**Kick-off: six-axis arm for arc welding**

We need a floor-mounted six-axis robot arm for MIG welding of large steel frames. The customer runs his own cells in two shifts and pays for every repair, so parts that wear or get hit must be replaceable on his floor. We plan 400 arms a year as a mid-priced product.

**Work**
- Payload 6 kg, its centre of mass up to 200 mm from the wrist centre and 100 mm off the last axis.
- Reach 2 m from the waist axis to the wrist centre.
- Waist travel at least ±150°. The torch must tilt at least 110° either way from the forearm's line.
- At least 140°/s on the three main axes and 250°/s on the three wrist axes.
- Repeatability ±0.1 mm at the wire's tip.
- The wrist centre must get 600 mm deep into a frame through an opening 250 mm wide and 200 mm high, with nothing catching on the edges.

**What it must fit**
- Floor plates with four M16 threads on a 220 mm square and two 12 mm pins, 76 mm ahead of the centre and 136 mm to each side.
- The customer's torch: 350 A at 60% duty, 28 mm cable. Its collision mount has a 68 mm spigot bore and takes four M5 screws on a 78 mm circle.
- His four-roll feeder for 1.2 mm wire, held by two M10 bolts 140 mm apart.
- A separate control cabinet: three-phase 400 V, 5 kW for the arm.

**Limits**
- Under 230 kg with feeder and torch, for the cell's hoist.
- Spatter, grinding dust and splashes: motors, gearing and connectors to IP54.
- Safety to ISO 10218-1, including the mechanical limits on the main axes.

Processes and suppliers are open.

**Design reasoning**

**What the arm has to hold**

1. *Loads.* I budget 27 kg for the lower arm, 31 for the elbow with its feeder, 15 for the forearm and 4 for the wrist, plus the 6 kg payload. These weights are estimates until the first arm is weighed. The load on the wrist is 6 × 9.81 × 0.2 = 12 N m, or about 13 with the wrist's own weight. Beyond the elbow axis the weights come to about 26 kg m forward and 9 kg m upward with the forearm level. The worst pose is therefore with the forearm tipped some 20° down: the elbow holds 9.81 × √(26² + 9²) = 270 N m, and the shoulder, with the lower arm level, 9.81 × (27 × 0.42 + 56 × 0.835 + 27.5) = 840 N m.

2. *Link lengths.* The shoulder stands 155 mm ahead of the waist axis and 420 mm above the floor. The lower arm is 835 mm long. The forearm is 1,000 mm long and lies 225 mm above the elbow axis. Reach is 155 + 835 + √(1,000² + 225²) = 2,015 mm.

**Getting a 28 mm torch cable into the frame**

3. *Cable inside the forearm and through the wrist.* Laid on the outside of the neck, whose tip is 146 mm across, the cable takes 174 of the opening's 200 mm. The loop that it needs for a roll of ±180° doesn't fit in the 26 mm that are left. So the roll reducer, neck and tool flange are hollow. The flange's bore is 40 mm, with a 36 mm nylon bush.

4. *Feeder on the elbow.* From the floor, the torch cable would run at least 0.42 + 0.835 + 0.225 + 1.0 = 2.5 m. From the elbow it is about 1.1 m, which makes wire feeding easier and a worn cable cheaper. The price is weight on the shoulder.

5. *Wrist motors in the fork.* Motors behind the elbow would need two more nested shafts round the cable. Instead, two 100 W motors lie across the fork's root above the cable, and a belt runs in each prong. The bend axis has a strain wave reducer. The flange is driven by belt 4:1, bevels 1.5:1 and spur gears 107:18, together 35.7:1.

**Joints and drives**

6. *One-sided lower arm.* A forked arm would need a second shoulder bearing where the motor sits. With a single arm the shoulder motor lies on the axis on the other side, and the harness runs inside the hollow arm. The shoulder's rating covers the holding load, so I leave out a balancer.

7. *Torque.*

| Axis | Needs, N m | Rated / peak, N m | Motor × ratio, N m |
|---|---|---|---|
| Waist | acceleration only | 490 / 1,225 | 7.2 × 111.6 = 804 |
| Shoulder | 840 | 1,078 / 2,695 | 18.6 × 111 = 2,065 |
| Elbow | 270 | 280 / 800 | 3.2 × 105 = 336 |
| Roll | 13 | 43 / 92 | 1.27 × 80 = 102 |
| Bend | 13 | 19 / 43 | 0.32 × 80 = 26 |
| Flange | 6 | 10 / 14 | 0.32 × 35.7 = 11 |

Stretched out, the arm has about 140 kg m² round the waist. The peak torque brings it to 160°/s (2.79 rad/s) in 2.79 × 140 / 1,225 = 0.3 s. Every motor has a brake.

8. *Bearings.* The cycloidal reducers of the first three axes bring their own angular contact pairs. At rest the waist's pair carries up to about 970 N m of tilt. The roll reducer is a bare set, so a 110 × 135 × 12 crossed roller bearing in the barrel's mouth carries the forearm. The bend axis runs in its reducer's crossed rollers on one side and a ball bearing on the other.

9. *End stops.* The first three axes have steel posts with polyurethane sleeves, sunk 32 mm into bored sockets. One M8 screw releases a bent post.

**Lines through a waist that turns ±165°**

10. *Up the axis.* A loop round the outside would sweep the cell floor. The waist reducer is hollow, and a steel tube of 61 mm bore guards the lines. Eight lie on an 18 mm radius round the welding lead. They run straight for 460 mm; if that length takes the whole twist, it is 165 / 0.46 = 359° a metre. That calls for torsion cable and hose rated ±360° a metre.

11. *Welding current.* 350 × √0.6 = 271 A in 70 mm² is 3.9 A/mm². A laminate spacer between flange and torch keeps the current out of the wrist; at the elbow the feeder's own body has to insulate it.

12. *Through the roll axis.* A 46 mm guide tube keeps everything off the fast wave generator. In it a 34 mm liner separates the torch cable from the four wrist leads, which take up the roll in half a turn of slack inside the neck. With the same plugs on both motors' leads, a swap after a change of roll belt or wrist motor would let each drive release the other axis's brake and turn its motor blind, with the fitter beside the torch. So at the elbow the bend's power lead has a screwed M12 connector and the flange's a push-pull one, and the flange's motor is ordered with both its plugs in another keying. The price is that the two wrist motors are separate spare parts.

**Making 400 a year**

- *Base and turret:* sand-cast ductile iron, milled and painted. It bends before it breaks where a stop is hit, and the weight sits low.
- *Lower arm, elbow, neck, fork, wrist body, side covers:* sand-cast A356. Iron at the same walls would weigh 2.6 times as much. All but the wrist body and side covers need cores, and 400 a year doesn't repay permanent dies for such hollows. Machined faces get 3 mm of stock (2 mm on the side covers' rims), unmachined ones draft.
- *Waist gears and countershaft:* 16MnCr5, hobbed and case-hardened. The ring gear is hobbed from heat-treated 42CrMo4 and not quenched afterwards, so it stays round.
- *Hubs, retainers, sleeves, pulleys:* turned from bar, with holes and belt grooves milled.
- *Plates, sheet covers, feeder tray and hood:* laser-cut; tray and hood are bent.
- *Gaskets and saddles:* cut from NBR sheet.
- *Bought:* motors, reducers, bearings, bevel gears, belts, seals, connectors, clamps, feeder, gas valve and torch.

**Assembly and service**

1. Build the turret with centre gear and waist reducer, lower it onto the base and bolt from below. Add cable tube, waist motor and stop block.
2. Fit shoulder reducer and motor, then the lower arm.
3. Build the elbow with its reducer, bolt it to the arm, and add the elbow motor, roll reducer, roll bearing and roll drive.
4. Bolt on neck and fork, draw in the wrist leads, and slide in the liner.
5. Build the wrist on the bench and set the spur mesh with the eccentric bush. Place the wrist between the prongs; fit bend reducer, bevels, motors and belts; plug in the wrist leads through the windows beside the motors, then close the covers.
6. Pull the other lines with waist and roll at zero. Mount feeder, torch cable and torch last.

The wrist belts are behind covers with eight screws each. The encoder batteries are under a hatch on the base. Gauge slots and pin holes restore each axis's zero after a repair.

**Check against the brief**

- Payload: met on rated torque for every axis but the elbow, which is to be tested: its 270 N m against 280 rests on estimated weights, and if the weighed arm needs more, it must get a larger drive. The torch cable's own stiffness on the bend axis is to be tested.
- Reach: met, 2,015 mm against 2,000.
- Waist travel: met, ±165° against ±150°.
- Tilt: the joint meets it with ±130°. Cable life is to be tested: the cable already bends at about three diameters near 90°, tighter than is usual for moving cables. The torch maker must confirm the radius at 110°, or fork and wrist need a wider way for it.
- Speed: met, 160°/s on the main axes against 140, and 300, 300 and 500°/s on the wrist against 250. The waist motor is closest to its limit: 3,000 / 111.6 rpm is 161°/s.
- Repeatability: to be tested. With the arm stretched, the waist's spur pair gives 0.08 / 82 / 36.75 × 2,560 = 0.07 mm of play at the tip, and the flange's gears about as much. The reducers' lost motion comes on top and must be added from their data.
- Opening: met by the castings only with the roll near 0° or 180°: 216 mm wide over the side covers, 162 mm high at the neck root, 686 mm deep. Rolled to 90°, the side covers stand 216 mm high and don't pass. The customer is still to say whether his seams need that roll; if so, the covers must come under 200 mm across. The torch cable's bow between the prongs is to be tested with the wrist straight.
- Floor plate, torch mount, feeder bolts: met, if the customer's mount has a hole for the spacer's 5 mm pin, which is to be asked. The plate must be flat under the foot, as the lowest cable bow clears it by about 4 mm.
- Supply: 400 V met for the three main motors; the roll and wrist motors need 200 V drives in the cabinet. The motors' ratings add up to 6 kW, so the 5 kW limit is to be tested on real weld cycles.
- Mass: met by estimate, 204 kg against 230.
- IP54: to be tested on motors, reducers and connector box. Cable ways and feeder are open and drain.
- ISO 10218-1: mechanical limits missed. The posts bear the drives' peak torque, though by estimate the lower arm's wall begins to yield at its stop boss under the shoulder's. A full-speed run-in at the waist brings ½ × 140 × 2.79² = 545 J and bends the post. The controller's limits must prevent it, and the casting is checked after any hard hit, but a stop has to hold when the controller fails. Before release, the stops of all three axes, with the lower arm's wall round its post, must be redesigned to take a full-speed run-in at rated load. The standard's other demands, such as a reliable stop circuit and moving the arm without power, aren't shown and have to be worked out with the cabinet.
- Repair on the customer's floor: to be tested on the first arm. The wrist belts are reached by taking off a cover; the roll belt takes longer, as listed below. Life in two shifts isn't worked out yet: it needs reducer, bearing and belt hours from his weld cycles.
- Price: not costed; castings and bought units must be quoted before release.

Other trade-offs, the first two still open:
- The shoulder's peak torque puts more tilt on the waist bearing than its normal allowance, so it is for emergency stops only. The drive's lower limit for normal moves is still to be set.
- The riser cables have almost no margin in twist, and nothing may be tied to them below their clamp. A twist test must show their life, or the waist's travel comes down to ±150° and 326° a metre.
- Changing the roll belt means drawing the torch cable and liner and pulling three plugs.

The redesign of the stops isn't in the model yet: it still has the posts and lower arm wall that a full-speed run-in can damage.

design.py (build123d, millimetres) builds the pieces and their assembly, and ends with product, the parts list, where each made piece names the folder of its shop programs. Its other words: bodies: what moves as one, the first standing still; joins: how the copies of a body hold; joints: a tree, each at 0 in the pose drawn; couples: gears, screws, belts and cables; cables: drawn only; order: each copy with the way it comes from, and how far; show: about six seconds of the product at work; stands: false if it is held, hung or bolted down; mounted: what a wall, door or bench holds; yearly: how many are made in a year; spec: the ratings, loads, sizes and flows of such a product; drives: what moves each axis; tools: tool points with their payload. Part 1 of 5:

FILE: design.py
"""Six-axis hollow-wrist arc-welding robot: 6 kg, 2 m reach. Controller and welding power source are cabinets of their own."""

import functools
import math

from build123d import *


# ---------------------------------------------------------------- axes and pose
SHOULDER_X, SHOULDER_Z = 155, 420
ARM_L, ELBOW_RISE, FOREARM_L = 835, 225, 1000
WAIST, LEAN, PITCH, BEND = 45, 29, 15, 92

BASE = Rot(0, 0, -WAIST)
TURRET = Location()
ARM = Pos(SHOULDER_X, 0, SHOULDER_Z) * Rot(0, -LEAN, 0)
ELBOW = ARM * Pos(0, 0, ARM_L) * Rot(0, LEAN - PITCH, 0)
FOREARM = ELBOW * Pos(0, 0, ELBOW_RISE)
WRIST = FOREARM * Pos(FOREARM_L, 0, 0) * Rot(0, BEND, 0)

# ---------------------------------------------------------------- shop standards
STOCK = 3  # on cast faces that are machined
FIT = 0.02  # a side, off every spigot
TIGHT = 0.02  # off a seat that holds a large bearing's outer ring
LEAD = 0.5  # lead-in chamfers
EDGE_BREAK = 0.3  # square cut edges that a hand meets are broken so much, by a chamfer mill or in the tumbler
SEAL_CORD, SEAL_LEAD = 2, 2.7  # an O-ring, and the chamfer that it is crushed in
GASKET, GASKET_FITTED = 1, 0.85  # flat rubber as cut, and as squeezed
TOOLING = 6.6  # holes by which fixtures hold the large pieces
THREAD = {3: 0.5, 4: 0.7, 5: 0.8, 6: 1, 8: 1.25, 10: 1.5, 12: 1.75, 16: 1.5, 48: 1.5}  # M16 and M48 are the fine threads of sockets and glands
CLEAR = {3: 3.4, 4: 4.5, 5: 5.5, 6: 6.6, 8: 9, 10: 11, 12: 13.5}
HEAD = {3: 5.5, 4: 7, 5: 8.5, 6: 10, 8: 13, 10: 16, 12: 18}
KEY = {3: 2.5, 4: 3, 5: 4, 6: 5, 8: 6, 10: 8, 12: 10}
ZERO_KEY, ZERO_PIN = 5, 6  # at an axis's zero, a gauge key enters a slot in both links, or a gauge pin a hole in both
CUTS = []  # the machined features of the piece last built, in the order of cutting


# ---------------------------------------------------------------- places: z looks out of the face
def up(z, x=0, y=0):
    return Pos(x, y, z)


def down(z, x=0, y=0):
    return Pos(x, y, z) * Rot(180, 0, 0)


def near(y, x=0, z=0):
    return Plane((x, y, z), (1, 0, 0), (0, -1, 0)).location


def far(y, x=0, z=0):
    return Plane((x, y, z), (1, 0, 0), (0, 1, 0)).location


def front(x, y=0, z=0):
    return Plane((x, y, z), (0, 1, 0), (1, 0, 0)).location


def rear(x, y=0, z=0):
    return Plane((x, y, z), (0, 1, 0), (-1, 0, 0)).location


FLIP = Rot(180, 0, 0)


def polar(r, angle):
    return r * math.cos(math.radians(angle)), r * math.sin(math.radians(angle))


def ring(d, count, start=0):
    return [polar(d / 2, start + 360 * k / count) for k in range(count)]


def grid(w, h):
    return [(w / 2, h / 2), (-w / 2, h / 2), (-w / 2, -h / 2), (w / 2, -h / 2)]


def spots(face, points, z=0):
    """Places on a face, z above it."""
    return [face * Pos(u, v, z) for u, v in points]


def backs(face, points, z=0):
    """The same places, looking the other way."""
    return [at * FLIP for at in spots(face, points, z)]


# ---------------------------------------------------------------- outlines and bodies
def box(u0, u1, v0, v1, r):
    return [(u0, v0, r), (u1, v0, r), (u1, v1, r), (u0, v1, r)]


def disc(d):
    return box(-d / 2, d / 2, -d / 2, d / 2, d / 2)


def outline(corners, grow=0):
    """A closed wire through corners (u, v, radius), counter-clockwise, grown outward by so much."""
    runs = []
    for a, b, c in zip(corners[-1:] + corners[:-1], corners, corners[1:] + corners[:1]):
        p = Vector(*b[:2])
        come, go = (p - Vector(*a[:2])).normalized(), (Vector(*c[:2]) - p).normalized()
        turn = math.atan2(come.cross(go).Z, come.dot(go))
        out = Vector(come.Y + go.Y, -come.X - go.X).normalized()
        p += out * (grow / math.cos(turn / 2))
        r = max(b[2] + (grow if turn > 0 else -grow), 1) if len(b) > 2 and b[2] else 0
        leg, rise = r * math.tan(abs(turn) / 2), math.copysign(r / math.cos(turn / 2) - r, turn)
        runs.append((p - come * leg, p - out * rise, p + go * leg))
    edges = []
    for run, following in zip(runs, runs[1:] + runs[:1]):
        if (run[2] - run[0]).length > 1e-6:
            edges.append(Edge.make_three_point_arc(*run))
        if (following[0] - run[2]).length > 1e-6:
            edges.append(Edge.make_line(run[2], following[0]))
    return Wire(edges)


def slab(face, corners, z0, z1, grow=0):
    """An outline extruded from z0 to z1."""
    return Solid.extrude(Face(outline(corners, grow)).moved(Pos(0, 0, z0)), (0, 0, z1 - z0)).moved(face)


def drafted(face, corners, levels):
    """An outline lofted straight through levels (z, grow): draft, steps and bevels."""
    return Solid.make_loft([outline(corners, grow).moved(Pos(0, 0, z)) for z, grow in levels], ruled=True).moved(face)


def turned(profile, face=Location(), angle=360):
    """A profile of corners (r, z, radius) revolved about the face's z."""
    return Solid.revolve(Face(outline(profile)).moved(Rot(90, 0, 0)), angle, Axis.Z).moved(face)


def rod(face, d, z0, z1, top=None):
    return turned([(0, z0), (d / 2, z0), ((top or d) / 2, z1), (0, z1)], face)


def tube(face, d, inside, z0, z1):
    return turned([(inside / 2, z0), (d / 2, z0), (d / 2, z1), (inside / 2, z1)], face)


def cut(*solids):
    add(list(solids), mode=Mode.SUBTRACT)


def flare(top, d, foot, wide):
    """A round boss from the face top that sweeps out into the surface at foot, and ends under it."""
    a, b = Plane(top), Plane(foot)
    sections = []
    for angle in (0, 25, 50, 72):
        sink, spread = math.sin(math.radians(angle)) / math.sin(math.radians(72)), (1 - math.cos(math.radians(angle))) / (1 - math.cos(math.radians(72)))
        normal = a.z_dir + (b.z_dir - a.z_dir) * sink
        sections.append(Wire.make_circle((d + (wide - d) * spread) / 2, Plane(a.origin + (b.origin - a.origin) * sink, a.x_dir.cross(normal), normal)))
    return Solid.make_loft(sections)


def hexagon(across):
    return ring(across / math.cos(math.pi / 6), 6)


def gear_outline(module, teeth, backlash):
    """Involute teeth of 20 degrees, one of them on +x."""
    pitch, angle = module * teeth / 2, math.radians(20)
    base, tip, root = pitch * math.cos(angle), pitch + module, pitch - 1.25 * module
    involute = lambda r: math.tan(a := math.acos(min(base / r, 1))) - a
    half = lambda r: math.degrees((math.pi * module / 2 - backlash) / (2 * pitch) + involute(pitch) - involute(r))
    foot, edges = max(base, root), []
    for k in range(teeth):
        at = lambda r, side, k=k: polar(r, 360 * k / teeth + side * half(r))
        flank = (foot, (foot + tip) / 2, tip)
        edges += [Edge.make_three_point_arc(*(at(r, -1) for r in flank)), Edge.make_line(at(tip, -1), at(tip, 1))]
        edges += [Edge.make_three_point_arc(*(at(r, 1) for r in flank[::-1])), Edge.make_line(at(root, 1), at(root, -1, k + 1))]
        if foot > root:
            edges += [Edge.make_line(at(root, -1), at(foot, -1)), Edge.make_line(at(foot, 1), at(root, 1))]
    return Wire(edges)


def hob(module, teeth, z0, z1, backlash):
    """Cuts spur teeth into the blank, each thinner by the backlash."""
    CUTS.append(dict(kind="hob", module=module, teeth=teeth, z0=z0, z1=z1, backlash=backlash))
    gaps = Face(Wire.make_circle(module * (teeth / 2 + 2)), [gear_outline(module, teeth, backlash)])
    cut(Solid.extrude(gaps.moved(Pos(0, 0, z0)), (0, 0, z1 - z0)))


# ---------------------------------------------------------------- machined features
def skim(face, corners, stock=STOCK):
    """Faces off all that stands on this outline."""
    CUTS.append(dict(kind="skim", at=[face], corners=corners, stock=stock))
    cut(slab(face, corners, 0, stock + 2))


def pocket(face, corners, depth, island=None):
    """A milled pocket or window; island is a spigot that stays, by its diameter or its outline."""
    CUTS.append(dict(kind="pocket", at=[face], corners=corners, depth=depth, island=island))
    room = slab(face, corners, -depth, 0)
    if island:
        room -= slab(face, island, -depth - 1, 1) if isinstance(island, list) else rod(face, island, -depth - 1, 1)
    cut(room)


def bore(places, d, depth, lead=0, fine=False):
    """A flat-bottomed bore; a fine one is a seat of H7."""
    CUTS.append(dict(kind="bore", at=places, d=d, depth=depth, lead=lead, fine=fine))
    mouth = [(d / 2, -lead), (d / 2 + lead, 0)] if lead else [(d / 2, 0)]
    cut(*(turned([(0, -depth), (d / 2, -depth), *mouth, (0, 0)], at) for at in places))


def seat(face, d, depth, lead=LEAD):
    bore([face], d, depth, lead, fine=True)


def drill_point(d):
    return d / 2 * math.tan(math.radians(20))


def drill(places, d, depth, ream=False):
    """Holes of full diameter to this depth, ending in the drill's point."""
    CUTS.append(dict(kind="drill", at=places, d=d, depth=depth, ream=ream))
    cut(*(turned([(0, -depth - drill_point(d)), (d / 2, -depth), (d / 2, 0), (0, 0)], at) for at in places))


def tap(places, m, depth, through=False, deep=None):
    """Tapped holes: a blind one is drilled three pitches deeper, and through a wall the tap runs two pitches on."""
    core, depth = round(m - THREAD[m], 1), depth + 2 * THREAD[m] * through
    deep = deep or depth + (2 if through else 3) * THREAD[m]
    CUTS.append(dict(kind="tap", at=places, d=m, depth=depth, core=core, deep=deep))
    cut(*(turned([(0, -deep - drill_point(core)), (core / 2, -deep), (core / 2, -depth), (m / 2, -depth), (m / 2, 0), (0, 0)], at) for at in places))


def back_face(face, d, depth, width, through):
    """A seat on the far side of a wall that is depth thick, cut by a disc that passes through its bore."""
    CUTS.append(dict(kind="back face", at=[face], d=d, depth=depth, width=width, through=through))
    cut(rod(face, d, -depth - width, -depth))


def back_spots(face, d, depth, width, centres):
    """Single seats of that kind: a disc of d moves out from the bore to each centre."""
    CUTS.append(dict(kind="back spots", at=[face], d=d, depth=depth, width=width, centres=centres))
    for u, v in centres:
        cut(slab(face * Rot(0, 0, math.degrees(math.atan2(v, u))), box(-d / 2, math.hypot(u, v) + d / 2, -d / 2, d / 2, d / 2), -depth - width, -depth))


def zero_slot(face, inner, outer, depth):
    """The slot for the gauge key, along the face's x."""
    pocket(face, box(inner, outer, -ZERO_KEY / 2, ZERO_KEY / 2, 2.2), depth)


def ring_groove(bore_d, d, z, width):
    """A snap ring's groove of diameter d in a turned bore, centred on z."""
    CUTS.append(dict(kind="ring groove", bore=bore_d, d=d, z0=z - width / 2, z1=z + width / 2))
    cut(rod(up(z), d, -width / 2, width / 2))


def keyway(width, to, z0, z1):
    CUTS.append(dict(kind="broach", section=dict(type="keyway", w=width, to=to), z0=z0, z1=z1))
    cut(slab(Location(), box(0, to, -width / 2, width / 2, 0), z0, z1))


def holes(places, d, depth):
    """Plain holes of a bought part or a cut sheet."""
    cut(*(rod(at, d, -depth, 0) for at in places))


def plate(corners, thickness, rounds=(), windows=()):
    """A flat cut piece on z = 0: rounds are (diameter, points), windows are outlines."""
    with BuildPart() as part:
        with BuildSketch():
            add(Face(outline(corners)))
            for window in windows:
                add(Face(outline(window)), mode=Mode.SUBTRACT)
            for d, points in rounds:
                with Locations(*points):
                    Circle(d / 2, mode=Mode.SUBTRACT)
        extrude(amount=thickness)
    return part.part


def lathe_part(profile):
    with BuildPart() as part:
        add(turned(profile))
    return part.part


def slot(u, v, length, width):
    return box(u - length / 2, u + length / 2, v - width / 2, v + width / 2, width / 2)


# ================================================================ bought units
# AC servo motors, face on z = 0 and shaft up
MOTORS = {
    "J1": dict(side=130, flange=12, body=125, brake=42, cap=(96, 34), pilot=(110, 5), shaft=(22, 58), key=6, bolts=(145, 8), fins=True),
    "J2": dict(side=176, flange=18, body=112, brake=44, cap=(104, 32), pilot=(114.3, 5), shaft=(35, 79), key=10, bolts=(200, 12), fins=True),
    "J3": dict(side=100, flange=10, body=84, brake=32, cap=(76, 30), pilot=(95, 3), shaft=(19, 55), key=6, bolts=(115, 8), fins=False),
    "J4": dict(side=60, flange=7, body=70, brake=34, cap=(52, 22), pilot=(50, 3), shaft=(14, 30), key=0, bolts=(70, 5), fins=False),
    "Wrist": dict(side=40, flange=5, body=58, brake=30, cap=(38, 20), pilot=(30, 2.5), shaft=(8, 22), key=0, bolts=(46, 4), fins=False),
}
COLLAR = 8  # from a keyed motor's face to its shaft's shoulder
SHAFT_THREAD = 18
FLAT = 0.5  # depth of the flat that a set screw bears on


def motor_bolts(name):
    return ring(MOTORS[name]["bolts"][0], 4, 45)


def end_screw(name):
    return 8 if MOTORS[name]["shaft"][0] > 30 else 6


def motor_shell(m, z0, z1):
    """A length of the motor's square housing, its corners fluted for the bolts."""
    half, (circle, size) = m["side"] / 2, m["bolts"]
    flute = 0.16 * m["side"]
    shell = slab(Location(), box(-half, half, -half, half, 2), z0, z1)
    shell = shell.cut(*(rod(Pos(*p), 2 * flute, z0 - 1, z1 + 1) for p in ring(circle - HEAD[size] - 2 + 2 * flute, 4, 45)))
    if m["fins"]:
        lanes = [side * half * share for side in (1, -1) for share in (0.42, 0.52, 0.62)]
        shell = shell.cut(*(slab(Rot(0, 0, turn), box(half - 4, half + 1, v - 2, v + 2, 0), z0 - 1, z1 + 1) for turn in (0, 180) for v in lanes))
    return shell


def motor_stator(name):
    m = MOTORS[name]
    half, side = m["side"] / 2, m["side"]
    with BuildPart() as part:
        add(slab(Location(), box(-half, half, -half, half, 0.08 * side if side < 150 else 26), -m["flange"], 0))
        add(motor_shell(m, -m["body"], -m["flange"]))
        add(rod(Location(), m["pilot"][0] - 2 * FIT, 0, m["pilot"][1]))
        if m["fins"]:  # terminal box
            add(slab(Location(), box(-0.17 * side, 0.17 * side, half - 1, half + 40, 4), -0.62 * m["body"], -m["flange"] - 2))
        cut(rod(Location(), 0.5 * side + 1, -m["body"], -m["flange"] - 6), rod(Location(), m["shaft"][0] + 4.1, -m["flange"] - 6, m["pilot"][1]))
        holes(spots(Location(), motor_bolts(name)), CLEAR[m["bolts"][1]], m["flange"])
    return part.part


def motor_rotor(name):
    m = MOTORS[name]
    d, length = m["shaft"]
    with BuildPart() as part:
        add(rod(Location(), d - 0.02, 0, length))
        add(rod(Location(), d + 4, -m["body"] - m["brake"] - 6, COLLAR if m["key"] else m["pilot"][1]))
        add(rod(Location(), 0.5 * m["side"], -m["body"] + 1, -m["flange"] - 7))  # magnets
        add(rod(Location(), 0.6 * m["side"], -m["body"] - 8, -m["body"] - 5))  # brake disc
        if m["key"]:
            add(slab(Location(), box(0, d / 2 + 0.4 * m["key"], -m["key"] / 2 + 0.05, m["key"] / 2 - 0.05, 0), COLLAR + 4, length - 3))  # DIN 6885 key
            holes([up(length)], end_screw(name), SHAFT_THREAD)
        else:
            cut(slab(Location(), box(d / 2 - FLAT, d, -d, d, 0), m["pilot"][1] + 1, length))
    return part.part


def motor_brake(name):
    m = MOTORS[name]
    back = -m["body"] - m["brake"]
    with BuildPart() as part:
        add(motor_shell(m, back, -m["body"]))
        cut(rod(Location(), 0.6 * m["side"] + 2, -m["body"] - 8.3, -m["body"]), rod(Location(), m["shaft"][0] + 4.1, back, -m["body"]))
    return part.part


def motor_encoder(name):
    m = MOTORS[name]
    back, (d, length) = -m["body"] - m["brake"], m["cap"]
    with BuildPart() as part:
        add(turned([(0, back - length), (d / 2, back - length, 0.1 * d), (d / 2, back), (0, back)]))
        cut(rod(Location(), m["shaft"][0] + 6, back - 7, back))
    return part.part


def motor_plug_place(name):
    """Where the keyed plug stands on a motor."""
    m = MOTORS[name]
    if name == "Wrist":
        return down(-m["body"] - m["brake"] - m["cap"][1])
    return down(-0.62 * m["body"], 0, m["side"] / 2 + 24) if m["fins"] else far(m["side"] / 2, 0, -m["body"] - m["brake"] / 2)


def make_round_plug():
    return lathe_part([(0, 0), (12, 0), (12, 8), (14, 8), (14, 24), (11, 24), (11, 32), (13, 32), (13, 42, 3), (0, 42)])


def make_flat_plug():
    with BuildPart() as part:
        add(slab(Location(), box(-11, 11, -13, 13, 3), 0, 16))
    return part.part


def encoder_plug_place(name):
    m = MOTORS[name]
    d, length = m["cap"]
    return Rot(0, 0, 0 if name == "J1" else 180) * front(d / 2, 0, -m["body"] - m["brake"] - length / 3)


SMALL_PLUG_L, WRIST_PLUGS = 16, [(8, 0), (-8, 0)]  # a wrist motor has one plug for phases and brake, and one for its encoder


def make_small_plug():
    return lathe_part([(0, 0), (4.5, 0), (4.5, 3), (5.5, 3), (5.5, SMALL_PLUG_L, 1.5), (0, SMALL_PLUG_L)])


# Cycloidal reducers, the case's seat on z = 0 and the output up
J2_CLUSTERS = (30, 150, 270)
REDUCERS = {
    "J1": dict(flange=(250, 60), spigot=(199, 18), nose=(204, 62), carrier=(166, 68), plate=30, bore=71, case_bolts=(ring(230, 14, 45 + 180 / 14), 10),
               bolts=(ring(136, 9, 20), 12), seal=108, sunk=37),
    "J2": dict(flange=(244, 23), spigot=(182, 30), nose=(190, 47), carrier=(160, 54), plate=17, bore=50, case_bolts=(ring(226, 12, 13), 10),
               bolts=([polar(r, turn + side * spread) for turn in J2_CLUSTERS for r, spread in ((65, 9), (46, 13)) for side in (1, -1)], 10), seal=58, sunk=9,
               dowel=(polar(60, 210), 12, 24)),
    "J3": dict(flange=(159, 14), spigot=(130, 32), nose=(128, 25), carrier=(110, 32), plate=14, bore=32, case_bolts=(ring(145, 12, 15), 6),
               bolts=(ring(76, 9, 10), 8), seal=44, sunk=0, dowel=(polar(46, 70), 8, 20)),
}
RECESS = 4  # depth of the register that takes a carrier
MAIN_BEARING = 11  # width and section of the angular contact bearings
CARRIER_THREAD = 18


def reducer_levels(r):
    """Rear face of the carrier, the two faces of the disc room, and the output face."""
    back, out = 2 - r["spigot"][1], r["carrier"][1]
    return back, back + r["plate"], out - MAIN_BEARING - 11, out


def reducer_case(name):
    r = REDUCERS[name]
    (flange, thick), (spigot, deep), (nose, high), radius = r["flange"], r["spigot"], r["nose"], r["carrier"][0] / 2
    _, low, top, _ = reducer_levels(r)
    points, size = r["case_bolts"]
    with BuildPart() as part:
        add(turned([(radius + 5, -deep), (spigot / 2 - 1, -deep), (spigot / 2 - FIT, 1 - deep), (spigot / 2 - FIT, 0), (flange / 2, 0), (flange / 2, thick - 1), (flange / 2 - 1, thick),
                    (nose / 2, thick), (nose / 2, high - 1), (nose / 2 - 1, high), (radius + 0.3, high), (radius + 0.3, top + MAIN_BEARING), (radius + 5, top + MAIN_BEARING),
                    (radius + 5, top), (radius + 1, top), (radius + 1, low), (radius + 5, low)]))
        add([rod(Pos(*p), 4, low + 1, top - 1) for p in ring(2 * radius + 2, 30)])  # needles
        holes(spots(up(thick), points), CLEAR[size], thick)
        if r["sunk"]:
            holes(spots(up(thick), points), HEAD[size] + 0.6, r["sunk"])
        if name == "J1":  # this case is the black collar of the waist, and carries its zero slot
            cut(slab(Location(), box(flange / 2 - 1.2, flange / 2 + 1, -ZERO_KEY / 2, ZERO_KEY / 2, 0), thick - 14, thick))
    return part.part


def pillars(r):
    return ring(r["carrier"][0] * (0.79 if r["bore"] > 55 else 0.6), 3, 90)


def reducer_carrier(name):
    r = REDUCERS[name]
    radius, inner = r["carrier"][0] / 2 - FIT, r["bore"] / 2
    back, low, top, out = reducer_levels(r)
    journal, seal = r["carrier"][0] / 2 + 5 - MAIN_BEARING - 0.03, r["seal"] / 2
    points, size = r["bolts"]
    with BuildPart() as part:
        add(turned([(inner, back), (radius, back), (radius, low - MAIN_BEARING - 0.05), (journal, low - MAIN_BEARING - 0.05), (journal, low), (inner, low)]))
        add(turned([(inner, top), (journal, top), (journal, top + MAIN_BEARING + 0.05), (radius, top + MAIN_BEARING + 0.05), (radius, out - 0.5), (radius - 0.5, out),
                    (seal + 2.7, out), (seal + 2.7, out - 1.6), (seal, out - 1.6), (seal, out), (inner, out)]))
        add([rod(Pos(*p), 14, low, top) for p in pillars(r)])
        holes(spots(up(out), points), size, CARRIER_THREAD)
        if name == "J1":  # room for the centre gear and its lower bearing, and the grease's way to the discs
            slide = CENTRE_BEARING[1] + CENTRE_SLIDE
            cut(rod(Location(), slide, back, back + 26), rod(Location(), slide + 2, back, back + 1, slide), rod(Location(), CENTRE_BEARING[1] - 6, back, back + 28))
            holes([up(out, *polar(J1_GREASE_R, -J1_GREASE_ANGLE))], 8, out - top)
        else:
            at, d, length = r["dowel"]
            holes([up(out, *at)], d, length / 2 + 1)
    return part.part


def reducer_disc(name, level):
    """One of the two lobed discs; they stand 1 mm off the axis, opposite each other."""
    r = REDUCERS[name]
    _, low, top, _ = reducer_levels(r)
    radius, lobes, thick, throw = r["carrier"][0] / 2 - 3.3, 29, (top - low) / 2, 1 - 2 * level
    with BuildPart() as part:
        with BuildSketch(Plane((throw, 0, low + level * thick + 0.05))):
            with BuildLine():
                for k in range(2 * lobes):
                    ThreePointArc(polar(radius, k * 180 / lobes), polar(radius + (0.9 if k % 2 else -0.9), (k + 0.5) * 180 / lobes), polar(radius, (k + 1) * 180 / lobes))
            make_face()
            Circle(r["bore"] / 2 + 2.5, mode=Mode.SUBTRACT)
            with Locations(*[(u - throw, v) for u, v in pillars(r)]):
                Circle(7.05, mode=Mode.SUBTRACT)
        extrude(amount=thick - 0.1)
    return part.part


def reducer_bearing(name):
    radius = REDUCERS[name]["carrier"][0] / 2 + 5
    return lathe_part(box(radius - MAIN_BEARING, radius, 0, MAIN_BEARING, 0.6))


def main_bearing_places(name):
    _, low, top, _ = reducer_levels(REDUCERS[name])
    return [up(low - MAIN_BEARING), up(top)]


def input_gear(name, tip):
    """A reducer's input gear, bored and keyed for its motor; in the motor's frame."""
    m, outer = MOTORS[name], REDUCERS[name]["bore"] / 2 - 1
    d, length = m["shaft"]
    screw = end_screw(name)
    with BuildPart() as part:
        add(turned([(d / 2, COLLAR), (outer, COLLAR), (outer, length + 6), (outer - 4, length + 10), (0.55 * outer, length + 10), (0.55 * outer, tip), (CLEAR[screw] / 2, tip),
                    (CLEAR[screw] / 2, length + 1), (d / 2, length + 1)]))
        cut(slab(Location(), box(0, d / 2 + 0.4 * m["key"] + 0.2, -m["key"] / 2, m["key"] / 2, 0), COLLAR, length))
    return part.part


def bearing_inner(d, outside, width):
    return lathe_part([(d / 2 + 0.3, 0), (d / 2 + (outside - d) / 6.2, 0), (d / 2 + (outside - d) / 6.2, width), (d / 2 + 0.3, width), (d / 2, width - 0.3), (d / 2, 0.3)])


def bearing_outer(d, outside, width):
    """The outer ring, with the rolling parts and their shields."""
    inner, lip, r = d / 2 + (outside - d) / 6.2 + 0.03, outside / 2 - (outside - d) / 6.2, outside / 2
    return lathe_part([(inner, 0.3), (lip, 0.3), (lip, 0), (r - 0.3, 0), (r, 0.3), (r, width - 0.3), (r - 0.3, width), (lip, width), (lip, width - 0.3), (inner, width - 0.3)])


def snap_ring(d, width, thick):
    """A plain open ring for a bore, as it lies in its groove of diameter d."""
    with BuildPart() as part:
        add(turned(box(d / 2 - width, d / 2, 0, thick, 0), angle=345))
    return part.part


def lip_seal(d, outside, width):
    return lathe_part([(d / 2, 1), (d / 2 + 1.2, 0), (outside / 2, 0), (outside / 2, width), (outside / 2 - 1.2, width), (outside / 2 - 1.2, 1.5), (d / 2 + 1.5, 1.5),
                       (d / 2 + 1.5, width - 1), (d / 2, width - 1)])


def o_ring(d):
    with BuildPart() as part:
        Torus((d + SEAL_CORD) / 2, SEAL_CORD / 2)
    return part.part


def screw(kind, m, length):
    """Socket screws: ISO4762 cap, ISO7380 button, ISO4026 set."""
    point = [(0, -length), (0.39 * m, -length), (m / 2, 0.11 * m - length)]
    if kind == "ISO4762":
        top, key = m, KEY[m]
        head = [(m / 2, 0), (HEAD[m] / 2, 0), (HEAD[m] / 2, 0.9 * m), (0.45 * HEAD[m], m)]
    elif kind == "ISO7380":
        top, key = 0.55 * m, 0.62 * m
        head = [(m / 2, 0), (0.95 * m if m < 8 else 0.875 * m, 0), (0.95 * m if m < 8 else 0.875 * m, 0.08 * m), (0.75 * m, 0.36 * m), (0.4 * m, top)]
    else:
        top, key, head = 0, m / 2, [(m / 2, 0)]
    with BuildPart() as part:
        add(turned([*point, *head, (0, top)]))
        cut(slab(Location(), hexagon(key), top - (0.55 if top == m else 0.38) * m, top))
    return part.part


def bush(bore_d, d, length, collar_d, collar):
    """A collar on z = 0, and the sleeve under it."""
    return lathe_part([(bore_d / 2, -length), (d / 2 - LEAD, -length), (d / 2, LEAD - length), (d / 2, 0), (collar_d / 2, 0), (collar_d / 2, collar), (bore_d / 2, collar, 1)])


def washer(inside, outside, thick):
    return lathe_part(box(inside / 2, outside / 2, 0, thick, 0))


def nut(m, across, thick):
    with BuildPart() as part:
        add(slab(Location(), hexagon(across), 0, thick))
        holes([up(thick)], m, thick)
    return part.part


def dowel(d, length):
    """An ISO 2338 pin."""
    return lathe_part([(0, 0), (0.4 * d, 0), (d / 2, 0.1 * d), (d / 2, length - 0.1 * d), (0.4 * d, length), (0, length)])


PIN_PLAY = 0.08


def pin_slot(face, at, d, length):
    """A radial slot over this face, for the reducer's dowel: the register centres the joint, and the dowel only clocks it."""
    half = (d + PIN_PLAY) / 2
    pocket(face * Pos(*at) * Rot(0, 0, math.degrees(math.atan2(at[1], at[0]))) * FLIP, box(-half - 0.5, half + 0.5, -half, half, 0.4 * d), length / 2 + 1)


# End stops: a steel post stands deep in a bored socket and carries the buffer. It bears the drive's peak torque
BUFFER_D, BUFFER_L = 30, 30
POST_D, POST_FOOT, POST_SUNK, POST_SEAT, POST_SCREW, POST_THREAD = 22, 26, 32, 20, 8, 15
POST_BOSS_D, POST_BOSS_L = 48, POST_SUNK + POST_THREAD  # the metal that stays round a socket inside a hollow casting
STOP_POST = [(0, -POST_SUNK), (POST_FOOT / 2 - LEAD, -POST_SUNK), (POST_FOOT / 2 - FIT, LEAD - POST_SUNK), (POST_FOOT / 2 - FIT, 0), (POST_D / 2, 3), (POST_D / 2, BUFFER_L - LEAD),
             (POST_D / 2 - LEAD, BUFFER_L), (0, BUFFER_L)]


def make_stop_post():
    with BuildPart() as part:
        add(turned(STOP_POST))
        drill([up(BUFFER_L)], CLEAR[POST_SCREW], BUFFER_L + POST_SUNK)
        bore([up(BUFFER_L)], HEAD[POST_SCREW] + 1, BUFFER_L - POST_SEAT)
    return part.part


def make_buffer():
    """A polyurethane sleeve, stretched over its post."""
    grip = POST_D / 2 - 0.4
    return lathe_part([(POST_FOOT / 2, 0), (BUFFER_D / 2, 0), (BUFFER_D / 2, BUFFER_L, 2), (grip, BUFFER_L), (grip, 3.6)])


def post_sockets(places, spot, through=False):
    bore([at * up(5) for at in places], spot, 5)
    for at in places:
        seat(at, POST_FOOT, POST_SUNK)
    tap([at * up(-POST_SUNK) for at in places], POST_SCREW, POST_THREAD, through)


# ================================================================ base (x is the robot's front)
FOOT, FOOT_CORNER, FOOT_T = 150, 50, 20
ANCHORS, FOOT_PINS = grid(220, 220), [(76, 136), (76, -136)]  # M16 anchors and 12 H7 pins of the floor plate
LIFTING_EYES = [(137, 90), (137, -90), (-90, 137), (-90, -137)]  # for four DIN 580 M10 eye bolts, whose 45 mm rings turn clear of the cone
CONE_TOP, COLLAR_R, BASE_H = 134, 125, 140
DECK = (118, BASE_H - RECESS)  # bolt seat underneath, carrier's seat on top
BOX_REAR, BOX_FRONT, BOX_HALF, BOX_TOP, BOX_WALL = -246, -146, 106, 144, 9  # connector box, closed all round
BOX = box(BOX_REAR - STOCK, BOX_FRONT, -BOX_HALF, BOX_HALF, 6)
DUCT_HALF, DUCT_TOP = 86, 114  # from the box to the hollow under the deck
PANEL_Z = 75
PANEL = rear(BOX_REAR, 0, PANEL_Z)  # connector plate, v points down
PANEL_OUTLINE, PANEL_WINDOW, PANEL_T = box(-100, 100, -63, 63, 8), box(-85, 85, -49, 49, 8), 4
PANEL_SCREWS = grid(184, 112) + grid(62, 112) + [(92, 0), (-92, 0)]
POWER_SOCKET, POWER_SCREWS, POWER_CUTOUT = (-30, 27), grid(103, 32), (86, 35)  # size 16B bulkhead housing
SOCKETS = {"Encoder socket": ((-58, -28), 20), "Feeder socket": ((-4, -28), 20), "Gas inlet": ((50, -32), 12), "Welding socket": ((61, 22), 30)}
BULKHEAD = rear(BOX_FRONT - BOX_WALL, 0, PANEL_Z)  # the box's front wall, where two split seals grip all lines
ENTRY, ENTRY_D, WELD_ENTRY, WELD_ENTRY_D, WELD_LEAD_D = (-14, 13), 63, (55, 22), 32, 17
# The waist twists its lines along its axis, from just over the floor to the riser clamp. All are torsion robot cables or hose for +-360 degrees a metre, laid unbound and greased
TWIST_FOOT, TWIST_L, LANE_R = 52, 460, 18
TWIST_TOP, WELD_FOOT = TWIST_FOOT + TWIST_L, 80  # the welding lead's wider bow ends higher
# line: diameter, socket, place in the entry seal, angle of its lane round the welding lead
RISERS = {
    "J1 motor": (9, (-30, 27), (0, 14), 226), "J2 motor": (10, (-16, 27), (14, 12), 190), "arm motors": (11, (-44, 27), (-14, 12), 314),
    "J1 encoder": (6, (-58, -32), (-8, -18), 281), "J2 encoder": (6, (-54, -26), (-6, -4), 84), "arm encoders": (6, (-62, -26), (-18, -10), 12),
    "feeder": (6, SOCKETS["Feeder socket"][0], (4, -18), 256), "gas": (6, SOCKETS["Gas inlet"][0], (16, -10), 347),
}
EARTH_ENTRY, EARTH_WIRE_D = (-23, 1), 4
HATCH = up(BOX_TOP, -205) * Rot(0, 0, 90)  # battery hatch
HATCH_OUTLINE, HATCH_WINDOW, HATCH_T = box(-76, 76, -33, 33, 6), box(-63, 63, -25, 25, 7), 2
HATCH_SCREWS = grid(140, 44)
BOARD_AT, BOARD_SIZE, BOARD_HOLES, BOARD_T, STANDOFF = (-27, 0), (66, 46), grid(58, 38), 1.6, 8
BOARD_IN, BOARD_OUT = 22, -24  # the plugs of the pack and of the encoders
PACK_AT, PACK_HOLES, PACK_BOSS = (35, 0), [(0, 20), (0, -20)], 7
J1_BUFFER = up(158, -147)
REST_PADS = spots(up(J1_BUFFER.position.Z + STOCK), [polar(115, 50), polar(115, -50)])  # the casting lies on these and the stop's boss, until they are milled off
GUTTER_R, GUTTER_Z = 98, BASE_H - 6  # under the reducer's flange
DECK_DRAINS = spots(up(GUTTER_Z), ring(2 * GUTTER_R, 12, 15))
FOOT_DRAINS = [down(0) * Rot(0, 0, angle) for angle in (90, 270)]  # grooves under the foot let the hollow run dry
J1_GREASE_R, J1_GREASE_ANGLE = 45, 120  # grease enters under the waist's reducer, and leaves by the turret
J1_INLET = Rot(0, 0, J1_GREASE_ANGLE) * front(126, 0, sum(DECK) / 2)
EARTH_SCREW = front(134, 0, 120)  # on a bare spot face, for the welding cell's bonding strap
EARTH_LUG = down(DECK[0]) * Rot(0, 0, 160) * Pos(60, 0)  # takes the supply's earth wire
TUBE_D, TUBE_BORE, TUBE_L, TUBE_SCREWS = 68, 61, 181, ring(86, 4, 45)  # cable tube through the waist


@functools.cache
def base_skin():
    a, c = FOOT, FOOT - FOOT_CORNER
    foot = [(a, -c, 6), (a, c, 6), (c, a, 6), (-c, a, 6), (-a, c, 6), (-a, -c, 6), (-c, -a, 6), (c, -a, 6)]
    with BuildPart() as part:
        add(drafted(Location(), foot, [(-STOCK, 0), (FOOT_T, -0.7), (FOOT_T + 2, -2.5)]))
        add(turned([(0, 10), (142, 10), (126, CONE_TOP, 3), (COLLAR_R - 1.5, BASE_H + STOCK), (GUTTER_R + 9, BASE_H + STOCK), (GUTTER_R + 8, GUTTER_Z, 2), (GUTTER_R - 8, GUTTER_Z, 2),
                    (GUTTER_R - 9, BASE_H + STOCK), (0, BASE_H + STOCK)]))
        add(drafted(Rot(0, 0, J1_GREASE_ANGLE), box(GUTTER_R - 12, GUTTER_R + 12, -8, 8, 2), [(GUTTER_Z - 1, 1), (BASE_H + STOCK, 0)]))  # bridge over the grease way
        add(drafted(Location(), BOX, [(-STOCK, 2.7), (BOX_TOP + STOCK, 0)]))
        add(drafted(Location(), box(BOX_FRONT - 8, -60, -DUCT_HALF, DUCT_HALF, 6), [(-STOCK, 2.2), (DUCT_TOP, 0)]))
        add(Solid.make_loft([outline(box(100, 146, -38, 38, 6)).moved(up(15)), outline(box(100, 132, -31, 31, 6)).moved(up(CONE_TOP + 2))], ruled=True))  # front rib
        add(drafted(J1_BUFFER, box(-22, 18.5, -24, 24, 12), [(-48, 1), (STOCK, 0)]))
        add(drafted(J1_BUFFER, box(0, 32, -20, 20, 4), [(-48, 1), (-25, 0)]))
        add([rod(at, 15, -20, 0, 13) for at in REST_PADS])
    return part.part


def base_room():
    """The hollow under the deck, and the duct to the connector box."""
    duct = drafted(Location(), box(BOX_FRONT + 2, -60, 13 - DUCT_HALF, DUCT_HALF - 13, 3), [(-STOCK, 2), (DUCT_TOP - BOX_WALL, 0)])
    return turned([(0, -STOCK), (131, -STOCK), (116, DECK[0] - 2, 8), (0, DECK[0] - 2)]) + duct


def box_room():
    """The inside of the connector box, with its two windows as cast."""
    room = slab(Location(), box(BOX_REAR + BOX_WALL, BOX_FRONT - BOX_WALL, BOX_WALL - BOX_HALF, BOX_HALF - BOX_WALL, 3), BOX_WALL, BOX_TOP - BOX_WALL)
    room -= rod(J1_BUFFER, POST_BOSS_D - 6, -POST_BOSS_L, 0, POST_BOSS_D)
    return room + [slab(PANEL, PANEL_WINDOW, -12, 8, -STOCK), slab(HATCH, HATCH_WINDOW, -12, STOCK, -STOCK)]


@functools.cache
def base_casting():
    return base_skin() - base_room() - box_room()


def make_base():
    casting, (points, size) = base_casting(), REDUCERS["J1"]["bolts"]
    with BuildPart() as part:
        add(casting)
        drill(DECK_DRAINS, TOOLING, 21)
        skim(down(0), box(BOX_REAR - 10, 155, -155, 155, 0), 2 * STOCK)
        for groove in FOOT_DRAINS:
            pocket(groove, box(120, 160, -7, 7, 6.5), 3)
        bore([down(DECK[0] - 3)], 160, 3)
        drill(spots(down(DECK[0]), points), CLEAR[size], 24)
        tap(spots(down(DECK[0]), TUBE_SCREWS) + [EARTH_LUG], 5, 10.5)
        bore([down(DECK[0])], TUBE_D - 0.6, 8, SEAL_LEAD + 0.3)
        drill(spots(down(0), ANCHORS), 18, FOOT_T + 3)
        drill(backs(up(0), FOOT_PINS), 12, FOOT_T + 3, ream=True)
        tap(backs(up(0), LIFTING_EYES), 10, FOOT_T + 2, through=True)
        bore(REST_PADS, 24, J1_BUFFER.position.Z - BASE_H + 1)
        skim(up(BASE_H), box(-126, 126, -127, 127, 0))
        zero_slot(up(BASE_H), COLLAR_R - 14, COLLAR_R + 6, 3)
        seat(up(BASE_H), REDUCERS["J1"]["carrier"][0], RECESS)
        drill([up(DECK[1], *polar(J1_GREASE_R, J1_GREASE_ANGLE))], 10, 13.5)
        seat(up(DECK[1]), TUBE_D, DECK[1] - DECK[0])
        bore(spots(up(FOOT_T + 45), ANCHORS), 34, 45)
        bore(spots(up(FOOT_T + 20), LIFTING_EYES), 26, 20)
        post_sockets([J1_BUFFER], 58)
        pocket(HATCH * up(5), box(-114, 114, -34, 52, 6), 5)
        pocket(HATCH, HATCH_WINDOW, 10)
        tap(spots(HATCH, HATCH_SCREWS), 4, 9, through=True)
        skim(PANEL, box(-112, 112, -77, 77, 0), 2 * STOCK)
        pocket(PANEL, PANEL_WINDOW, 11)
        tap(spots(PANEL, PANEL_SCREWS), 5, BOX_WALL, through=True)
        bore([BULKHEAD * up(1, *ENTRY)], ENTRY_D, BOX_WALL + 4)
        bore([BULKHEAD * up(1, *WELD_ENTRY)], WELD_ENTRY_D, BOX_WALL + 4)
        bore([EARTH_SCREW * up(4)], 17, 4)
        tap([EARTH_SCREW], 8, 11)
        tap([J1_INLET * up(2)], 10, 13, deep=82)
    return part.part


def make_connector_plate():
    (u, v), (w, h) = POWER_SOCKET, POWER_CUTOUT
    rounds = [(CLEAR[5], PANEL_SCREWS), *((d + 0.4, [at]) for at, d in SOCKETS.values())]
    blank = plate(PANEL_OUTLINE, PANEL_T, rounds, [box(u - w / 2, u + w / 2, v - h / 2, v + h / 2, 2)])
    with BuildPart() as part:
        add(blank)
        tap(spots(up(PANEL_T, u, v), POWER_SCREWS), 4, PANEL_T, through=True)
    return part.part


def make_connector_gasket():
    return plate(PANEL_OUTLINE, GASKET, [(CLEAR[5], PANEL_SCREWS)], [PANEL_WINDOW])


def make_earth_lug():
    with BuildPart() as part:
        add([slab(Location(), box(-5, 12, -5, 5, 4), 0, 1), rod(Pos(9.5, 0), 4.5, 1, 12)])
        holes([up(1)], 5.3, 1)
    return part.part


def make_power_socket():
    with BuildPart() as part:
        add([slab(Location(), box(-56.5, 56.5, -21.5, 21.5, 4), 0, 4), slab(Location(), box(-46.5, 46.5, -21.5, 21.5, 5), 4, 28), slab(Location(), box(-42, 42, -17, 17, 2), -16, 0)])
        cut(slab(Location(), box(-43, 43, -18, 18, 3), 14, 28))
        holes(spots(up(4), POWER_SCREWS), CLEAR[4], 4)
    return part.part


def panel_socket(d):
    return lathe_part([(0, -14), (d / 2, -14), (d / 2, 0), (d / 2 + 3, 0), (d / 2 + 3, 3), (d / 2, 3), (d / 2, 16), (d / 2 - 2, 16), (d / 2 - 2, 5), (0, 5)])


def make_welding_socket():
    """For the 13 mm pin of an EN 60974-12 plug."""
    r = SOCKETS["Welding socket"][1] / 2
    return lathe_part([(0, -34), (10, -34), (10, -14), (r, -14), (r, 0), (21, 0), (21, 5), (18, 6), (17, 20), (6.55, 20), (6.55, -10), (0, -10)])


def entry_seal(d, lines):
    """A split rubber seal for a hole of d; it is squeezed round each line (diameter, place)."""
    r, squeeze = d / 2, round(0.023 * d, 1)
    lip = [(r - 4, -3), (r - 2.2, -3), (r - 2.2, -16), (r - 0.5, -16), (r + squeeze, -13), (r + squeeze, -4), (r, -3)]
    blank = lathe_part([(0, -16), (r - 4, -16), *lip, (r, 0), (r + 4, 0), (r + 4, 4, 1), (0, 4)])
    with BuildPart() as part:
        add(blank)
        for size, at in lines:
            holes([up(4, *at)], size, 20)
    return part.part


def make_entry_seal():
    return entry_seal(ENTRY_D, [(d, at) for d, _, at, _ in RISERS.values()] + [(EARTH_WIRE_D, EARTH_ENTRY)])


def make_welding_lead_seal():
    return entry_seal(WELD_ENTRY_D, [(WELD_LEAD_D, (0, 0))])


def hatch_points(at, points):
    return [(at[0] + u, at[1] + v) for u, v in points]


def make_battery_cover():
    return plate(HATCH_OUTLINE, HATCH_T, [(CLEAR[4], HATCH_SCREWS), (4.2, hatch_points(BOARD_AT, BOARD_HOLES)), (CLEAR[3], hatch_points(PACK_AT, PACK_HOLES))])


def make_battery_gasket():
    return plate(HATCH_OUTLINE, GASKET, [(CLEAR[4], HATCH_SCREWS)], [HATCH_WINDOW])


def make_battery_board():
    # feeds the six encoders from the battery through blocking diodes
    w, h = BOARD_SIZE
    return plate(box(-w / 2, w / 2, -h / 2, h / 2, 0), BOARD_T, [(3.2, BOARD_HOLES)])


def make_battery_pack():
    """Two AA lithium cells in a clip holder."""
    with BuildPart() as part:
        add(slab(Location(), box(-26.5, 26.5, -24, 24, 4), 0, 5))
        add([rod(front(0, side * 7.6, 11), 14.5, -25, 25) for side in (1, -1)])
        add([rod(Pos(*p), 7, 5, PACK_BOSS) for p in PACK_HOLES])
        holes(spots(up(PACK_BOSS), PACK_HOLES), 3, PACK_BOSS)
    return part.part


def make_standoff():
    return washer(3, 4.2, STANDOFF)


# ================================================================ waist drive
TURRET_FOOT, TURRET_TOP = 204, 296
J1_CASE = down(TURRET_FOOT)
J1_MODULE, J1_TEETH, J1_FACE, J1_BACKLASH = 2, (27, 82), 18, 0.04  # first stage
J1_MOTOR_ANGLE = 135
J1_MOTOR_XY = polar(J1_MODULE * sum(J1_TEETH) / 2, J1_MOTOR_ANGLE)
J1_PAD = up(TURRET_TOP, *J1_MOTOR_XY) * Rot(0, 0, J1_MOTOR_ANGLE)

J1_MOTOR = J1_PAD * Rot(0, 0, 90) * FLIP
WHEEL_Z, WHEEL_SCREWS = 238, ring(102, 6)
WHEEL_PULLERS = spots(up(J1_FACE), ring(134, 3, 30))
CENTRE_BEARING, CENTRE_FLOAT = (80, 100, 10), 0.6  # ball bearing 6816, and the room over the upper one
CENTRE_SLIDE = 0.04  # play of the lower one in the carrier (G7): the reducer slides over it without a press, and retaining compound keeps the ring from creeping
CENTRE_BEARINGS = [up(194), up(260)]
J1_SEAL, J1_SEAL_Z = (TUBE_D, 85, 8), 272  # DIN 3760 lip seal
PINION_L = 51
CABLE_TUBE = [(TUBE_BORE / 2 + 1.5, -6), (49, -6), (49, 0), (TUBE_D / 2 - FIT, 0), (TUBE_D / 2 - FIT, TUBE_L - 3), (TUBE_D / 2 - 1, TUBE_L), (TUBE_BORE / 2 + 1, TUBE_L),
              (TUBE_BORE / 2, TUBE_L - 1.5), (TUBE_BORE / 2, -4.5)]
J1_WHEEL = [(40.5, 0), (J1_MODULE * (J1_TEETH[1] / 2 + 1), 0), (J1_MODULE * (J1_TEETH[1] / 2 + 1), J1_FACE), (43, J1_FACE), (43, 22), (40, 22), (40, 0.5)]
J1_PINION = [(11.5, 0), (17, 0), (17, PINION_L - J1_FACE - 2), (J1_MODULE * (J1_TEETH[0] / 2 + 1), PINION_L - J1_FACE - 2), (J1_MODULE * (J1_TEETH[0] / 2 + 1), PINION_L), (11, PINION_L), (11, 0.5)]


def make_cable_tube():
    with BuildPart() as part:
        add(turned(CABLE_TUBE))
        drill(spots(down(-6), TUBE_SCREWS), CLEAR[5], 6)
    return part.part


def make_j1_centre_gear():
    """The reducer's hollow centre gear; the wheel is screwed to its flange."""
    with BuildPart() as part:
        add(turned([(35.5, 194), (40, 194), (40, 204), (43, 204), (43, 207), (49, 207), (49, 219), (43, 219), (43, 226), (58, 226), (58, WHEEL_Z), (40 - FIT, WHEEL_Z), (40 - FIT, 260), (40, 260), (40, 270), (35.5, 270)]))
        holes(spots(up(WHEEL_Z), WHEEL_SCREWS), 6, 12)
    return part.part


def make_j1_wheel():
    with BuildPart() as part:
        add(turned(J1_WHEEL))
        drill(WHEEL_PULLERS, TOOLING, J1_FACE)
        drill(spots(up(J1_FACE), WHEEL_SCREWS), CLEAR[6], J1_FACE)
        bore(spots(up(J1_FACE), WHEEL_SCREWS), 11, 7)
        hob(J1_MODULE, J1_TEETH[1], 0, J1_FACE, J1_BACKLASH)
    return part.part


def make_j1_pinion():
    with BuildPart() as part:
        add(turned(J1_PINION))
        keyway(MOTORS["J1"]["key"], 13.8, 0, PINION_L)
        hob(J1_MODULE, J1_TEETH[0], PINION_L - J1_FACE - 2, PINION_L, J1_BACKLASH)
    return part.part


# ================================================================ turret
RING_R, RING_LIP, RING_FACE, RING_BACK = 131, -128, -110, -45
J2_CASE = near(RING_FACE, SHOULDER_X, SHOULDER_Z)
J2_MOTOR = near(RING_BACK, SHOULDER_X, SHOULDER_Z)
J2_SEAL = (48, 65, 8)  # DIN 3760 lip seal
J2_STOP_R, J2_STOPS = 150, (-59, 184)  # stop lugs, by their angle up from the front
NOSE, STOP_Z, STOP_SCREWS = 152, 231, [(-34, 0), (-17, 0), (17, 0), (34, 0)]
STOP_FACE = front(NOSE, 0, STOP_Z)
TONGUE, TONGUE_H, TONGUE_PLAY = (84, 16), 5, 0.1  # on the stop block's back; it lies in a slot of the nose and takes the blow off the screws
CHIN_Z = 209  # the nose reaches so far down behind the block, as that slot's lower wall
HOLDER, HOLDER_SCREWS = up(293, 8, -96) * Rot(35, 0, 0), [(26, 0), (-49, 0)]  # it slopes, so that the lines come down to it in one wide bow
J2_ZERO = (137, 103)  # radius and angle of the gauge pin's holes
FLANGE_TOOLING, RING_TOOLING = backs(up(TURRET_FOOT), [polar(116, a) for a in (58, 84, 186, 212)]), spots(J2_CASE, [polar(104, a) for a in (-10, 88, 178, 268)])
J1_FILL, J2_FILL = up(TURRET_TOP - 1, *polar(66, 215)), front(285, -72, SHOULDER_Z)  # the waist's vent, and the shoulder's grease inlet
J1_OUTLET = far(104, 0, 248)  # for the old grease
USER_CLAMP = near(-116, 35, 224)  # a thread for the user's cable clamp
# The riser bracket stands in a recess in the back of the shoulder's ring, and holds the riser clamp on the waist's axis
BRACKET_X, BRACKET_Z, BRACKET_T, BRACKET_HALF, BRACKET_FOOT, BRACKET_PLAY = 48, 459, 6, 12, 23, 0.25
BRACKET, BRACKET_SCREWS = far(RING_BACK, BRACKET_X, BRACKET_Z) * Rot(0, 0, 180), [(0, 13), (0, -13)]
INSERT_D, INSERT_L, INSERT_GRIP, INSERT_GUIDE = 54, 20, 1, 20  # the clamp closes so far on its insert, which grips the risers and only guides the welding lead
CLAMP_W, CLAMP_HALF, CLAMP_WALL, CLAMP_EAR, CLAMP_SCREWS = 16, 43, 6, 15, [(36, 0), (-36, 0)]
CLAMP_Z, CLAMP_RISE = TWIST_TOP + INSERT_L / 2, -RING_BACK - BRACKET_T
RISER_CLAMP = far(0, 0, CLAMP_Z)  # where its halves meet


@functools.cache
def turret_skin():
    x, z, low = SHOULDER_X, SHOULDER_Z, TURRET_FOOT - STOCK
    with BuildPart() as part:
        add(turned([(0, low), (126, low), (126, 214, 2), (124, 217, 2), (123.5, 234, 3), (106, 237, 5), (103, 274, 10), (80, TURRET_TOP - 1, 6), (0, TURRET_TOP - 1)]))
        add(turned([(0, -RING_BACK - STOCK), (RING_R + 1, -RING_BACK - STOCK, 9), (RING_R - 1, -RING_LIP, 3), (0, -RING_LIP)], near(0, x, z)))
        # the cheek under the ring, and the cradle that reaches round the motor
        rows = [(219, 40, NOSE + STOCK, -106, 54, 16), (248, 40, NOSE + STOCK + 3, -113, 54, 20), (366, 120, 281, -108, -2, 42), (454, 200, 285, -102, -5, 42), (467, 204, 280, -99, -9, 42)]
        add(Solid.make_loft([outline([(x0, y0, 9), (x1, y0, r), (x1, y1, 9), (x0, y1, 9)]).moved(up(z)) for z, x0, x1, y0, y1, r in rows], ruled=True))
        add(slab(Location(), box(100, NOSE + STOCK, -54, 54, 9), CHIN_Z, 222))
        add(drafted(near(0), [(40, 222, 0), (140, 222, 0), (140, 330, 0), (62, 340, 0), (62, 270, 30)], [(48, 0), (101, 0), (104, -3)]))
        add(drafted(Location(), box(24, 140, -114, -60, 8), [(215.5, 0), (232, -1), (239, -6)]))  # side ledge
        cut(drafted(near(-113), [(74, 221, 3), (124, 221, 3), (131, 234, 3), (74, 234, 3)], [(-4, -1.5), (3, 1)]))  # and the recess in it
        add(Solid.make_loft([outline(box(-45, 45, -45, 45, 40)).moved(J1_PAD * up(-84)), outline(box(-46, 46, -46, 46, 40)).moved(J1_PAD * up(-34)),
                             outline(box(-67, 67, -67, 67, 12)).moved(J1_PAD * up(-16)), outline(box(-67, 67, -67, 67, 12)).moved(J1_PAD * up(STOCK))], ruled=True))
        add(drafted(HOLDER, box(-59, 36, -12, 12, 5), [(-44, 2), (0, 0)]))
        for angle in J2_STOPS:
            lug = [(RING_R - 6, -20, 0), (J2_STOP_R + 5, -8, 4), (J2_STOP_R + 5, 8, 4), (RING_R - 6, 20, 0)]
            add(drafted(J2_CASE * Rot(0, 0, angle), lug, [(-10, -2), (10, 0), (37, -1)]))
        add(drafted(J2_CASE * Rot(0, 0, J2_ZERO[1]), box(RING_R - 8, RING_R + 14, -17, 17, 3), [(-20, 0), (8, 0)]))  # pad of the zero mark
    return part.part


@functools.cache
def turret_rooms():
    """What the cores leave free: the gear chamber, and the shoulder's bore with the motor's bay."""
    low, top = TURRET_FOOT - STOCK - 1, TURRET_TOP + STOCK + 1
    chamber = turned([(0, low), (96.5, low), (95.5, 222), (85, 223), (84, 257), (33, 257), (33, top), (0, top)])
    chamber += turned([(0, -71), (11, -71), (16, -64), (35, -64, 3), (35, -26), (50, -12), (50, STOCK + 1), (0, STOCK + 1)], J1_PAD)
    shoulder = turned([(0, -130), (119, -130), (117, -1), (114, -STOCK), (0, -STOCK)], J2_MOTOR) + turned([(0, -5), (22, -5), (22, 33), (88, 33), (88, 68), (120, 68), (120, 90), (0, 90)], J2_MOTOR)
    shoulder += drafted(Location(), box(100, 138, -32, 14, 12), [(242, 0), (330, 6)]) + drafted(Location(), box(101, 139, -94, 0, 12), [(242, 0), (284, 3), (292, -6)])
    return chamber, shoulder


@functools.cache
def turret_casting():
    return turret_skin().cut(*turret_rooms())


def make_turret():
    casting, j1, j2 = turret_casting(), REDUCERS["J1"], REDUCERS["J2"]
    with BuildPart() as part:
        add(casting)
        skim(J1_CASE, box(-126, 126, -126, 126, 0))
        seat(J1_CASE, j1["spigot"][0], j1["spigot"][1] + 7, SEAL_LEAD)
        bore([down(229)], 176, 31)
        seat(down(260), CENTRE_BEARING[1] - TIGHT, CENTRE_BEARING[2] + CENTRE_FLOAT)
        bore([down(270)], CENTRE_BEARING[1] - 6, 2)
        seat(down(J1_SEAL_Z), J1_SEAL[1], J1_SEAL[2] + 1)
        bore([down(J1_SEAL_Z + J1_SEAL[2] + 1)], TUBE_D + 5, 19)
        tap(spots(J1_CASE, j1["case_bolts"][0]), 10, 19.5, deep=22.5)
        drill(FLANGE_TOOLING, TOOLING, 34)
        pocket(J1_PAD * up(5), box(-76, 76, -76, 76, 12), 5)
        seat(J1_PAD, MOTORS["J1"]["pilot"][0], 8, SEAL_LEAD)
        tap(spots(J1_PAD, motor_bolts("J1")), 8, 15)
        tap([J1_FILL], 10, 10, deep=38)
        tap(spots(HOLDER, HOLDER_SCREWS), 6, 12)
        bore([near(RING_LIP, SHOULDER_X, SHOULDER_Z)], j2["flange"][0] + 2, RING_FACE - RING_LIP)
        seat(J2_CASE, j2["spigot"][0], j2["spigot"][1] + 5, SEAL_LEAD)
        tap(spots(J2_CASE, j2["case_bolts"][0]), 10, 19)
        drill(RING_TOOLING, TOOLING, 69)
        drill([J2_CASE * up(9, *polar(*J2_ZERO))], ZERO_PIN, 31, ream=True)
        bore([USER_CLAMP * up(6)], 10, 6)
        tap([USER_CLAMP], 5, 8)
        pocket(J2_MOTOR * FLIP * up(STOCK + 1), box(-90, 90, -90, 90, 27), STOCK + 1)
        seat(J2_MOTOR * FLIP, MOTORS["J2"]["pilot"][0], 7, SEAL_LEAD)
        seat(J2_MOTOR * FLIP * up(-7), J2_SEAL[1], J2_SEAL[2] + 2)
        bore([J2_MOTOR * FLIP * up(-17)], 52, 14)
        tap(backs(J2_MOTOR, motor_bolts("J2")), 12, 20)
        half = BRACKET_HALF + BRACKET_PLAY
        pocket(BRACKET * up(STOCK + 1), box(-half, half, -BRACKET_FOOT - BRACKET_PLAY, CLAMP_Z - BRACKET_Z, 5.2), STOCK + 1)
        tap(spots(BRACKET, BRACKET_SCREWS), 6, 13)
        bore([J1_OUTLET * up(4)], 14, 4)
        tap([J1_OUTLET], 10, 10, deep=18)
        pocket(STOP_FACE * up(8), box(-52, 52, -26, 15, 6), 8)
        pocket(STOP_FACE, slot(0, 0, *TONGUE), TONGUE_H + 0.5)
        tap(spots(STOP_FACE, STOP_SCREWS, -TONGUE_H - 0.5), 8, 15)
        bore([J2_FILL * up(3)], 14, 3)
        tap([J2_FILL], 10, 10, deep=44)
    return part.part


STOP_T = 12
STOP_OUTLINE = [(-14, -68, 5), (14, -68, 5), (14, -40, 10), (44, -14, 5), (44, 12, 5), (-44, 12, 5), (-44, -14, 5), (-14, -40, 10)]
STOP_REACH, STOP_STEP = 24, STOP_Z - CHIN_Z + 3  # the lug reaches so far back under the turret, from so far under the screws


def make_stop_block():
    back = box(-66, 66, -30, STOP_STEP, 8)
    with BuildPart() as part:
        add(slab(Location(), STOP_OUTLINE, -STOP_REACH, STOP_T))
        pocket(down(-STOP_REACH), back, STOP_REACH - TONGUE_H)
        pocket(down(-TONGUE_H), back, TONGUE_H, island=slot(0, 0, *(size - TONGUE_PLAY for size in TONGUE)))
        drill(spots(down(-TONGUE_H), STOP_SCREWS), CLEAR[8], TONGUE_H + STOP_T)
    return part.part


HOLDER_RISE, SLEEVE_D, HOLDER_WELD, HOLDER_GRIP = 27, 36, -32, 0.6  # its bores are so much under the lines that they grip


def holder_half(z0, z1):
    """One half of the twin clamp for the sleeve and the welding lead."""
    with BuildPart() as part:
        add(slab(Location(), box(-56, 33, -10, 10, 4), z0, z1))
        cut(*(rod(near(0, u, HOLDER_RISE), d - HOLDER_GRIP, -11, 11) for u, d in ((0, SLEEVE_D), (HOLDER_WELD, WELD_LEAD_D))))
        holes(spots(up(z1), HOLDER_SCREWS), CLEAR[6], z1 - z0)
    return part.part


HOLDER_TOP = 50


def make_conduit_holder():
    return holder_half(0, HOLDER_RISE)


def make_holder_cap():
    return holder_half(HOLDER_RISE, HOLDER_TOP)
